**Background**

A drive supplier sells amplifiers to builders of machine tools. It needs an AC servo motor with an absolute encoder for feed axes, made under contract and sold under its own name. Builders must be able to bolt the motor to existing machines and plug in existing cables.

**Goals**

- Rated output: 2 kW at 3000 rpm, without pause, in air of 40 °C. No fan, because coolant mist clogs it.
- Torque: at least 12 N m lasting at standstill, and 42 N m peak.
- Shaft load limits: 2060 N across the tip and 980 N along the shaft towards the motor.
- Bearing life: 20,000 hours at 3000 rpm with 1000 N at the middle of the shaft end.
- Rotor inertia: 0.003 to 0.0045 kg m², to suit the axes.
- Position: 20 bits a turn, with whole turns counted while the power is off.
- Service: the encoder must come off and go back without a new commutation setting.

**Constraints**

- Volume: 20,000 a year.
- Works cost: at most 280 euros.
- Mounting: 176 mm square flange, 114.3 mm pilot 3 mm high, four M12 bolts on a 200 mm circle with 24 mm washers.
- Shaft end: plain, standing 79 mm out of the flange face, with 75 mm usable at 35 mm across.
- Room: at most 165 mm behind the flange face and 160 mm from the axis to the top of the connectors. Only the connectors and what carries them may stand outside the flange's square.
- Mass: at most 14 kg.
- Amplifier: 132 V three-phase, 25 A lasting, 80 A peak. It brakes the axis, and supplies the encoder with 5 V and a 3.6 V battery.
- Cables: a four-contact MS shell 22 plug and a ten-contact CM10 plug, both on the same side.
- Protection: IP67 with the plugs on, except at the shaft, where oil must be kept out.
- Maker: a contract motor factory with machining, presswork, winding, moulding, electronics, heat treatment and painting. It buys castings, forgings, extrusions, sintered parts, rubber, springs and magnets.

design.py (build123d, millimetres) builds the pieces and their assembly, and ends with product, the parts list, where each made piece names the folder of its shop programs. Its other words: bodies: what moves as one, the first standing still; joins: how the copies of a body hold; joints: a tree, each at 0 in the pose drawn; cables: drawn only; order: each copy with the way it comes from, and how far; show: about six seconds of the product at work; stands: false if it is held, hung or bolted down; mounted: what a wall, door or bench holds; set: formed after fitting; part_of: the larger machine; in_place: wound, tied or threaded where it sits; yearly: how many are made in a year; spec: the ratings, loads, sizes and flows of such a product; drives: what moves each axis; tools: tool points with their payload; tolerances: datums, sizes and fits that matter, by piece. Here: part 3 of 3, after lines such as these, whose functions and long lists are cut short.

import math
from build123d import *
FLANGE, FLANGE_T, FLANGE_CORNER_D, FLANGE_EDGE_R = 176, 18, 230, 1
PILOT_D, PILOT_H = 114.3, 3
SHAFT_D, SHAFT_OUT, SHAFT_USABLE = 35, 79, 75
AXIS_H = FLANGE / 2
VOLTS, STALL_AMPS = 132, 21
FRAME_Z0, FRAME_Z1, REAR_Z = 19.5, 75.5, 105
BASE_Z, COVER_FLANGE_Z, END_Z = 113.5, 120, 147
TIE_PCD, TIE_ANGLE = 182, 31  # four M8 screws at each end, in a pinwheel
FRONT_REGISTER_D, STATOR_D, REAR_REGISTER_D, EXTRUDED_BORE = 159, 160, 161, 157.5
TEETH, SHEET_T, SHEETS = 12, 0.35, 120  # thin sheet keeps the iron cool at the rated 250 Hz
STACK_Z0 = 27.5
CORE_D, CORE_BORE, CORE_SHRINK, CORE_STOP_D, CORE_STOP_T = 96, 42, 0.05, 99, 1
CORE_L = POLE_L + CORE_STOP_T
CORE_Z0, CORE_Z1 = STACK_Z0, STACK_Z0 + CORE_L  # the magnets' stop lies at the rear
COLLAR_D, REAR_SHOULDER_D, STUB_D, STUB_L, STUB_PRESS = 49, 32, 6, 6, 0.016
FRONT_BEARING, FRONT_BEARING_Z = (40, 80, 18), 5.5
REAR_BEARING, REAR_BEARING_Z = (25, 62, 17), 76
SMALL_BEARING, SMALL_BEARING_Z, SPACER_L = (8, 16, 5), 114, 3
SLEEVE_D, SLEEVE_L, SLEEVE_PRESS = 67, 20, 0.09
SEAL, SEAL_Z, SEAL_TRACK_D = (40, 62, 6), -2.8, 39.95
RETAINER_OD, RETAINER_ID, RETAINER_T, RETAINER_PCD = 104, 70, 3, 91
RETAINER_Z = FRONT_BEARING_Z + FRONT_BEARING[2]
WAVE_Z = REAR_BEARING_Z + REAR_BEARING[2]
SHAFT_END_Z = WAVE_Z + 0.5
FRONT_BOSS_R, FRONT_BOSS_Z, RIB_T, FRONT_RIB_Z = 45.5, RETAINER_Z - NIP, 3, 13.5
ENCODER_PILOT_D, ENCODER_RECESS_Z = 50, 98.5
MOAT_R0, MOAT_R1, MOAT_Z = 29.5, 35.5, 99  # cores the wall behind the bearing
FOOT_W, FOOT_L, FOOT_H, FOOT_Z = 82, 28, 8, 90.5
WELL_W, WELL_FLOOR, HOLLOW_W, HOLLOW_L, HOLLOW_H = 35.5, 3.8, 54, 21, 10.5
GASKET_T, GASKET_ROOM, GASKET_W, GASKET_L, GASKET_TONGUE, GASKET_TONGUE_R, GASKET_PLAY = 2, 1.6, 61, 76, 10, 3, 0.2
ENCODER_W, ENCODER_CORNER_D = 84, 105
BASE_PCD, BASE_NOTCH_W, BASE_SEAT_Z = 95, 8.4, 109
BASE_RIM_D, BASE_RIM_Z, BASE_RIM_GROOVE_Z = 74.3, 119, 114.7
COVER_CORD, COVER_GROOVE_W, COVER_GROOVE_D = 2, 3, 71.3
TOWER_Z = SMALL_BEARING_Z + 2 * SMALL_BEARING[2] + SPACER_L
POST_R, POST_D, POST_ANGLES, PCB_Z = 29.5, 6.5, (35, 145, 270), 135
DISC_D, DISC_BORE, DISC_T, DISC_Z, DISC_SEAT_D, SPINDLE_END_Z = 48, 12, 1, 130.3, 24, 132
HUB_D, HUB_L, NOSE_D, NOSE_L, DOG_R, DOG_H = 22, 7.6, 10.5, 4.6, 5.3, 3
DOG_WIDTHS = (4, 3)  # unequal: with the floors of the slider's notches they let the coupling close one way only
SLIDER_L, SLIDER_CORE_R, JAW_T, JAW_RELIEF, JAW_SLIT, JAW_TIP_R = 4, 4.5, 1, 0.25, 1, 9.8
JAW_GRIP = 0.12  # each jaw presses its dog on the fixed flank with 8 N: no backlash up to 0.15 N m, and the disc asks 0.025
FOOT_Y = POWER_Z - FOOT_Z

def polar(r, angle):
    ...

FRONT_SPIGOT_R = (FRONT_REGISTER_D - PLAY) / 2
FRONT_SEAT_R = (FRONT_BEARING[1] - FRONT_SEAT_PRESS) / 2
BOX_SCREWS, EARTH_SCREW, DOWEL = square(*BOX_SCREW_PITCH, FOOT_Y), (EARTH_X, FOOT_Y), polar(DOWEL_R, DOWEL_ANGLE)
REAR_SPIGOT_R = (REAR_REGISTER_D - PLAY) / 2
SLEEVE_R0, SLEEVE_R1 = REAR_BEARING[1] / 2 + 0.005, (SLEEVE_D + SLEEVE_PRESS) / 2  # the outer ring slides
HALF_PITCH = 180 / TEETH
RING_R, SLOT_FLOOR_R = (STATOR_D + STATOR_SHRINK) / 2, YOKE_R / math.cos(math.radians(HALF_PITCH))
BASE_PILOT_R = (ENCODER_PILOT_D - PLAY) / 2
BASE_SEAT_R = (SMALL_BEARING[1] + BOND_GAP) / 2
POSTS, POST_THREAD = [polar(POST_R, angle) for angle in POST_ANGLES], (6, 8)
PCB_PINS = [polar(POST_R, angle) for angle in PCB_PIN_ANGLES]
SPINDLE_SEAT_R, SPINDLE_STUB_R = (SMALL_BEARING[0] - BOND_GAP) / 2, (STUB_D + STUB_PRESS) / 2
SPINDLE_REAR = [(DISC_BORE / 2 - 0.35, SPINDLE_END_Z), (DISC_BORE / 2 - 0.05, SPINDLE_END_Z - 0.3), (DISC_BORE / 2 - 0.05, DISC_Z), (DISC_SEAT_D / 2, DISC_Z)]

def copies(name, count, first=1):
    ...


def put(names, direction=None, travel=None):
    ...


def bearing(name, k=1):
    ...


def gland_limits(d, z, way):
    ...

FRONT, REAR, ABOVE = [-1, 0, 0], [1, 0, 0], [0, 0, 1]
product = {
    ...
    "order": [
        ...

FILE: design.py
        # The disc goes on when the spindle runs in its bearings: its track is centred to 0.005 before the glue is cured, which leaves 0.9 minutes of arc.
        # The finished encoder is then run against a master, and stores the rest as a table.
        {"group": "encoder", "steps": [
            put("Encoder base-1"), put(copies("Board dowel", 2), REAR, 10), put(bearing("Encoder bearing", 1), REAR, 15), put("Bearing spacer-1", REAR, 10),
            put(bearing("Encoder bearing", 2), REAR, 10), put("Encoder LED-1", REAR, 10), put("Encoder spindle-1", REAR, 30), put("Coupling hub-2", FRONT, 15),
            put("Turn magnet-1", REAR, 5), put("Code disc-1", REAR, 10), put("@sensor board", REAR, 10), put(copies("Board screw with thread lock", 3), REAR, 10),
            put("Base O-ring-1", FRONT, 10), put("Cover O-ring-1", REAR, 30)]},
        {"group": "cover", "steps": [
            put("Encoder cover-1"), put("Signal gasket-1", ABOVE, 5), put(["Signal receptacle-1", "Signal insert-1", *copies("Signal contact", 10)], ABOVE, 15),
            put(copies("Signal receptacle screw", 4), ABOVE, 12)]},
        put("Frame-1"),
        put("@wound stator", REAR, 65),  # into the frame at 150 C, with a key of the fixture in the seam's notch; the header may stand 2 degrees off the window's middle
        put("@front end", FRONT, 110),
        put(copies("Frame washer", 4), FRONT, 15), put(copies("Frame spring washer", 4), FRONT, 15), put(copies("Front screw", 4), FRONT, 40),
        put("@rear end", REAR, 40),
        put(copies("Frame washer", 4, 5), REAR, 5), put(copies("Frame spring washer", 4, 5), REAR, 5), put(copies("Rear screw", 4), REAR, 55),
        put("Box gasket-1", ABOVE, 10), put(["Power plug-1", *copies("Power plug contact", 3)], ABOVE, 45),
        put("Earth terminal-1", ABOVE, 10), put("Earth spring washer-1", ABOVE, 10), put("Earth screw-1", ABOVE, 15),
        put("@box", ABOVE, 15), put(copies("Box spring washer", 4), ABOVE, 5), put(copies("Box screw", 4), ABOVE, 20),
        # With the cover on, direct current pulls the rotor onto a pole, and the encoder stores that angle as its electrical zero. Dowel and dogs keep it through a refit.
        put("Coupling slider-1", REAR, 10), put("@encoder", REAR, 15), put(copies("Base screw with thread lock", 4), REAR, 20),
        put("Harness plug-1", ABOVE, 6), put("@cover", REAR, 35),
        put(copies("Cover washer", 4), REAR, 5), put(copies("Cover spring washer", 4), REAR, 5), put(copies("Cover screw", 4), REAR, 20),
    ],
    "show": [{"move": {"shaft": 90}, "seconds": 1}, {"move": {"shaft": -180}, "seconds": 1.5}, {"move": {"shaft": 1440}, "seconds": 3.5, "steady": True}],
    # IP67 holds with both plugs on, and not at the shaft, whose seal only keeps oil out
    "spec": {"size": [SHAFT_OUT + END_Z, FLANGE, AXIS_H + 141], "grams": 12000, "volts": VOLTS, "watts": 2000, "ip": 67, "rpm": 3000,
             "mates": [["Front bracket-1", "PCD 200"]],
             "loads": [{"on": "Shaft-1", "newtons": 2060, "way": [0, 0, -1], "at": [-SHAFT_OUT, 0, AXIS_H]}, {"on": "Shaft-1", "newtons": 980, "way": REAR, "at": [-SHAFT_OUT, 0, AXIS_H]},
                       {"joint": "shaft", "newton_metres": 42}]},
    "tolerances": {
        "Front bracket": {"general": "ISO 2768-mK", "datums": [[*polar(PILOT_D / 2 + 8, 45), 0], [PILOT_D / 2, 0, -1]], "features": [
            {"at": [PILOT_D / 2, 0, -1], "size": [-0.015, 0.01]},
            {"at": [*polar(FRONT_SEAT_R, 45), FRONT_BEARING_Z + 5], "size": "JS6", "position": 0.03, "ra": 0.8},
            {"at": [*polar(RETAINER_ID / 2 + 2, 45), FRONT_BEARING_Z], "place": 0.025},
            {"at": [*polar(FRONT_BOSS_R - 2, 45), FRONT_BOSS_Z], "place": 0.025},
            {"at": [SEAL[1] / 2, 0, 0], "size": "H8", "position": 0.05},
            {"at": [FRONT_SPIGOT_R, 0, FRAME_Z0 + 3], "size": "js6", "position": 0.03}]},
        "Frame": {"general": "ISO 2768-mK", "datums": [[*polar(TIE_PCD / 2, TIE_ANGLE - 6), FRAME_Z0], [STATOR_D / 2, 0, STACK_Z0 + 10]], "features": [
            {"at": [STATOR_D / 2, 0, STACK_Z0 + 10], "size": "H7"},
            {"at": [FRONT_REGISTER_D / 2, 0, FRAME_Z0 + 4], "size": "H7", "position": 0.03},
            {"at": [REAR_REGISTER_D / 2, 0, FRAME_Z1 - 3], "size": "H7", "position": 0.03},
            {"at": [*polar(TIE_PCD / 2, TIE_ANGLE - 6), FRAME_Z1], "place": 0.04},
            *(feature for d, z, way in ((FRONT_REGISTER_D, FRAME_Z0, 1), (REAR_REGISTER_D, FRAME_Z1, -1)) for feature in gland_limits(d, z, way))]},
        # A carbide lamination die holds this band, and the closing collet keeps it through the weld.
        "Stator lamination": {"general": "ISO 2768-fH", "features": [{"at": [*polar(RING_R, HALF_PITCH), SHEET_T / 2], "size": [-0.03, 0.03]}]},

        "Rear bracket": {"general": "ISO 2768-mK", "datums": [[*polar(TIE_PCD / 2, TIE_ANGLE - 6), FRAME_Z1], [REAR_SPIGOT_R, 0, FRAME_Z1 - 3]], "features": [
            {"at": [REAR_SPIGOT_R, 0, FRAME_Z1 - 3], "size": "js6"},
            {"at": [SLEEVE_D / 2, 0, WAVE_Z - 5], "size": "H6", "position": 0.03},
            {"at": [ENCODER_PILOT_D / 2, 0, REAR_Z - 3], "size": "H7", "position": 0.03},
            {"at": [MOAT_R1 + 10, 0, REAR_Z], "place": 0.04},
            *gland_limits(ENCODER_PILOT_D, REAR_Z, -1),
            {"at": [*DOWEL, REAR_Z - 2], "size": "H7", "position": 0.06}]},
        "Bearing sleeve": {"general": "ISO 2768-fH", "datums": [[SLEEVE_R0 + 1, 0, SLEEVE_L], [SLEEVE_R1, 0, SLEEVE_L / 2]], "features": [
            {"at": [SLEEVE_R1, 0, SLEEVE_L / 2], "size": "js6"},
            {"at": [SLEEVE_R0, 0, SLEEVE_L / 2], "size": "H6", "position": 0.02, "ra": 0.8}]},
        "Power box": {"general": "ISO 2768-mK", "datums": [[FOOT_W / 2 - 1.5, FOOT_Y, 0]], "features": [{"at": [HOLLOW_W / 2 + 2, FOOT_Y, GASKET_ROOM], "place": 0.05}]},
        "Shaft": {"general": "ISO 2768-fH", "datums": [[COLLAR_D / 2 - 2, 0, RETAINER_Z], [FRONT_BEARING[0] / 2, 0, RETAINER_Z - 5]], "features": [
            {"at": [SHAFT_D / 2, 0, -SHAFT_OUT / 2], "size": [-0.005, 0.005], "position": 0.015, "ra": 0.8},
            {"at": [CORE_BORE / 2, 0, CORE_Z0 + 10], "size": "js5"},
            {"at": [STUB_D / 2, 0, SHAFT_END_Z + 3], "size": [-0.002, 0.002]},
            {"at": [SEAL_TRACK_D / 2, 0, 0], "size": "h8", "ra": 0.4},
            {"at": [FRONT_BEARING[0] / 2, 0, RETAINER_Z - 5], "size": "js5", "ra": 0.8},
            {"at": [REAR_BEARING[0] / 2, 0, WAVE_Z - 5], "size": "js5", "position": 0.01, "ra": 0.8}]},
        "Rotor core": {"general": "ISO 2768-fH", "features": [{"at": [CORE_BORE / 2, 0, CORE_L / 2], "size": "H6"}, {"at": [CORE_D / 2, 0, CORE_L / 2], "size": "h8", "position": 0.03}]},
        "Coupling hub": {"general": "ISO 2768-fH", "features": [
            {"at": [STUB_D / 2, 0, HUB_L / 2], "size": "H5"},
            *({"at": [way * JAW_TIP_R, side * width / 2, HUB_L + DOG_H / 2], "place": 0.02} for way, width in zip((1, -1), DOG_WIDTHS) for side in (1, -1))]},
        # A precision mould: the same steel forms both flanks of a notch, and PPS-GF40 shrinks by only 0.02 across it.
        "Coupling slider": {"general": "ISO 2768-fH", "features": [
            {"at": [*(way * (JAW_TIP_R + 0.4), y)[::order], 0], "place": 0.02}
            for way, width in zip((1, -1), DOG_WIDTHS) for y in (width / 2, JAW_GRIP - width / 2) for order in (1, -1)]},
        "Encoder base": {"general": "ISO 2768-mK", "datums": [[0, ENCODER_W / 2 - 3, REAR_Z], [BASE_PILOT_R, 0, REAR_Z - 3]], "features": [
            {"at": [BASE_PILOT_R, 0, REAR_Z - 3], "size": "js6"},
            {"at": [BASE_SEAT_R, 0, TOWER_Z - 3], "size": "JS6", "position": 0.03},
            {"at": [0, COVER_GROOVE_D / 2, BASE_RIM_GROOVE_Z + COVER_GROOVE_W / 2], "size": "h9"},
            {"at": [0, BASE_RIM_D / 2, BASE_Z + 0.6], "size": "h9"},
            {"at": [*DOWEL, BASE_SEAT_Z], "size": "H11", "position": 0.08},
            {"at": [POSTS[0][0] + 2.4, POSTS[0][1], PCB_Z], "place": 0.03},
            *({"at": [x, y, PCB_Z - 2], "size": "H7", "position": 0.04} for x, y in PCB_PINS)]},
        "Encoder spindle": {"general": "ISO 2768-fH", "datums": [[NOSE_D / 2 - 0.7, 0, TOWER_Z], [SPINDLE_SEAT_R, 0, TOWER_Z - 3]], "features": [
            {"at": [STUB_D / 2, 0, SMALL_BEARING_Z - 3], "size": [-0.002, 0.002], "position": 0.01},
            {"at": [SPINDLE_SEAT_R, 0, TOWER_Z - 3], "size": "js5"},
            {"at": [DISC_SEAT_D / 2 - 2, 0, DISC_Z], "place": 0.02},
            {"at": [SPINDLE_REAR[1][0], 0, DISC_Z + DISC_T / 2], "size": "h8", "position": 0.02}]},
    },
    "stands": False,
    "mounted": ["Front bracket-1"],
    "part_of": "feed axis of a machine tool",
}
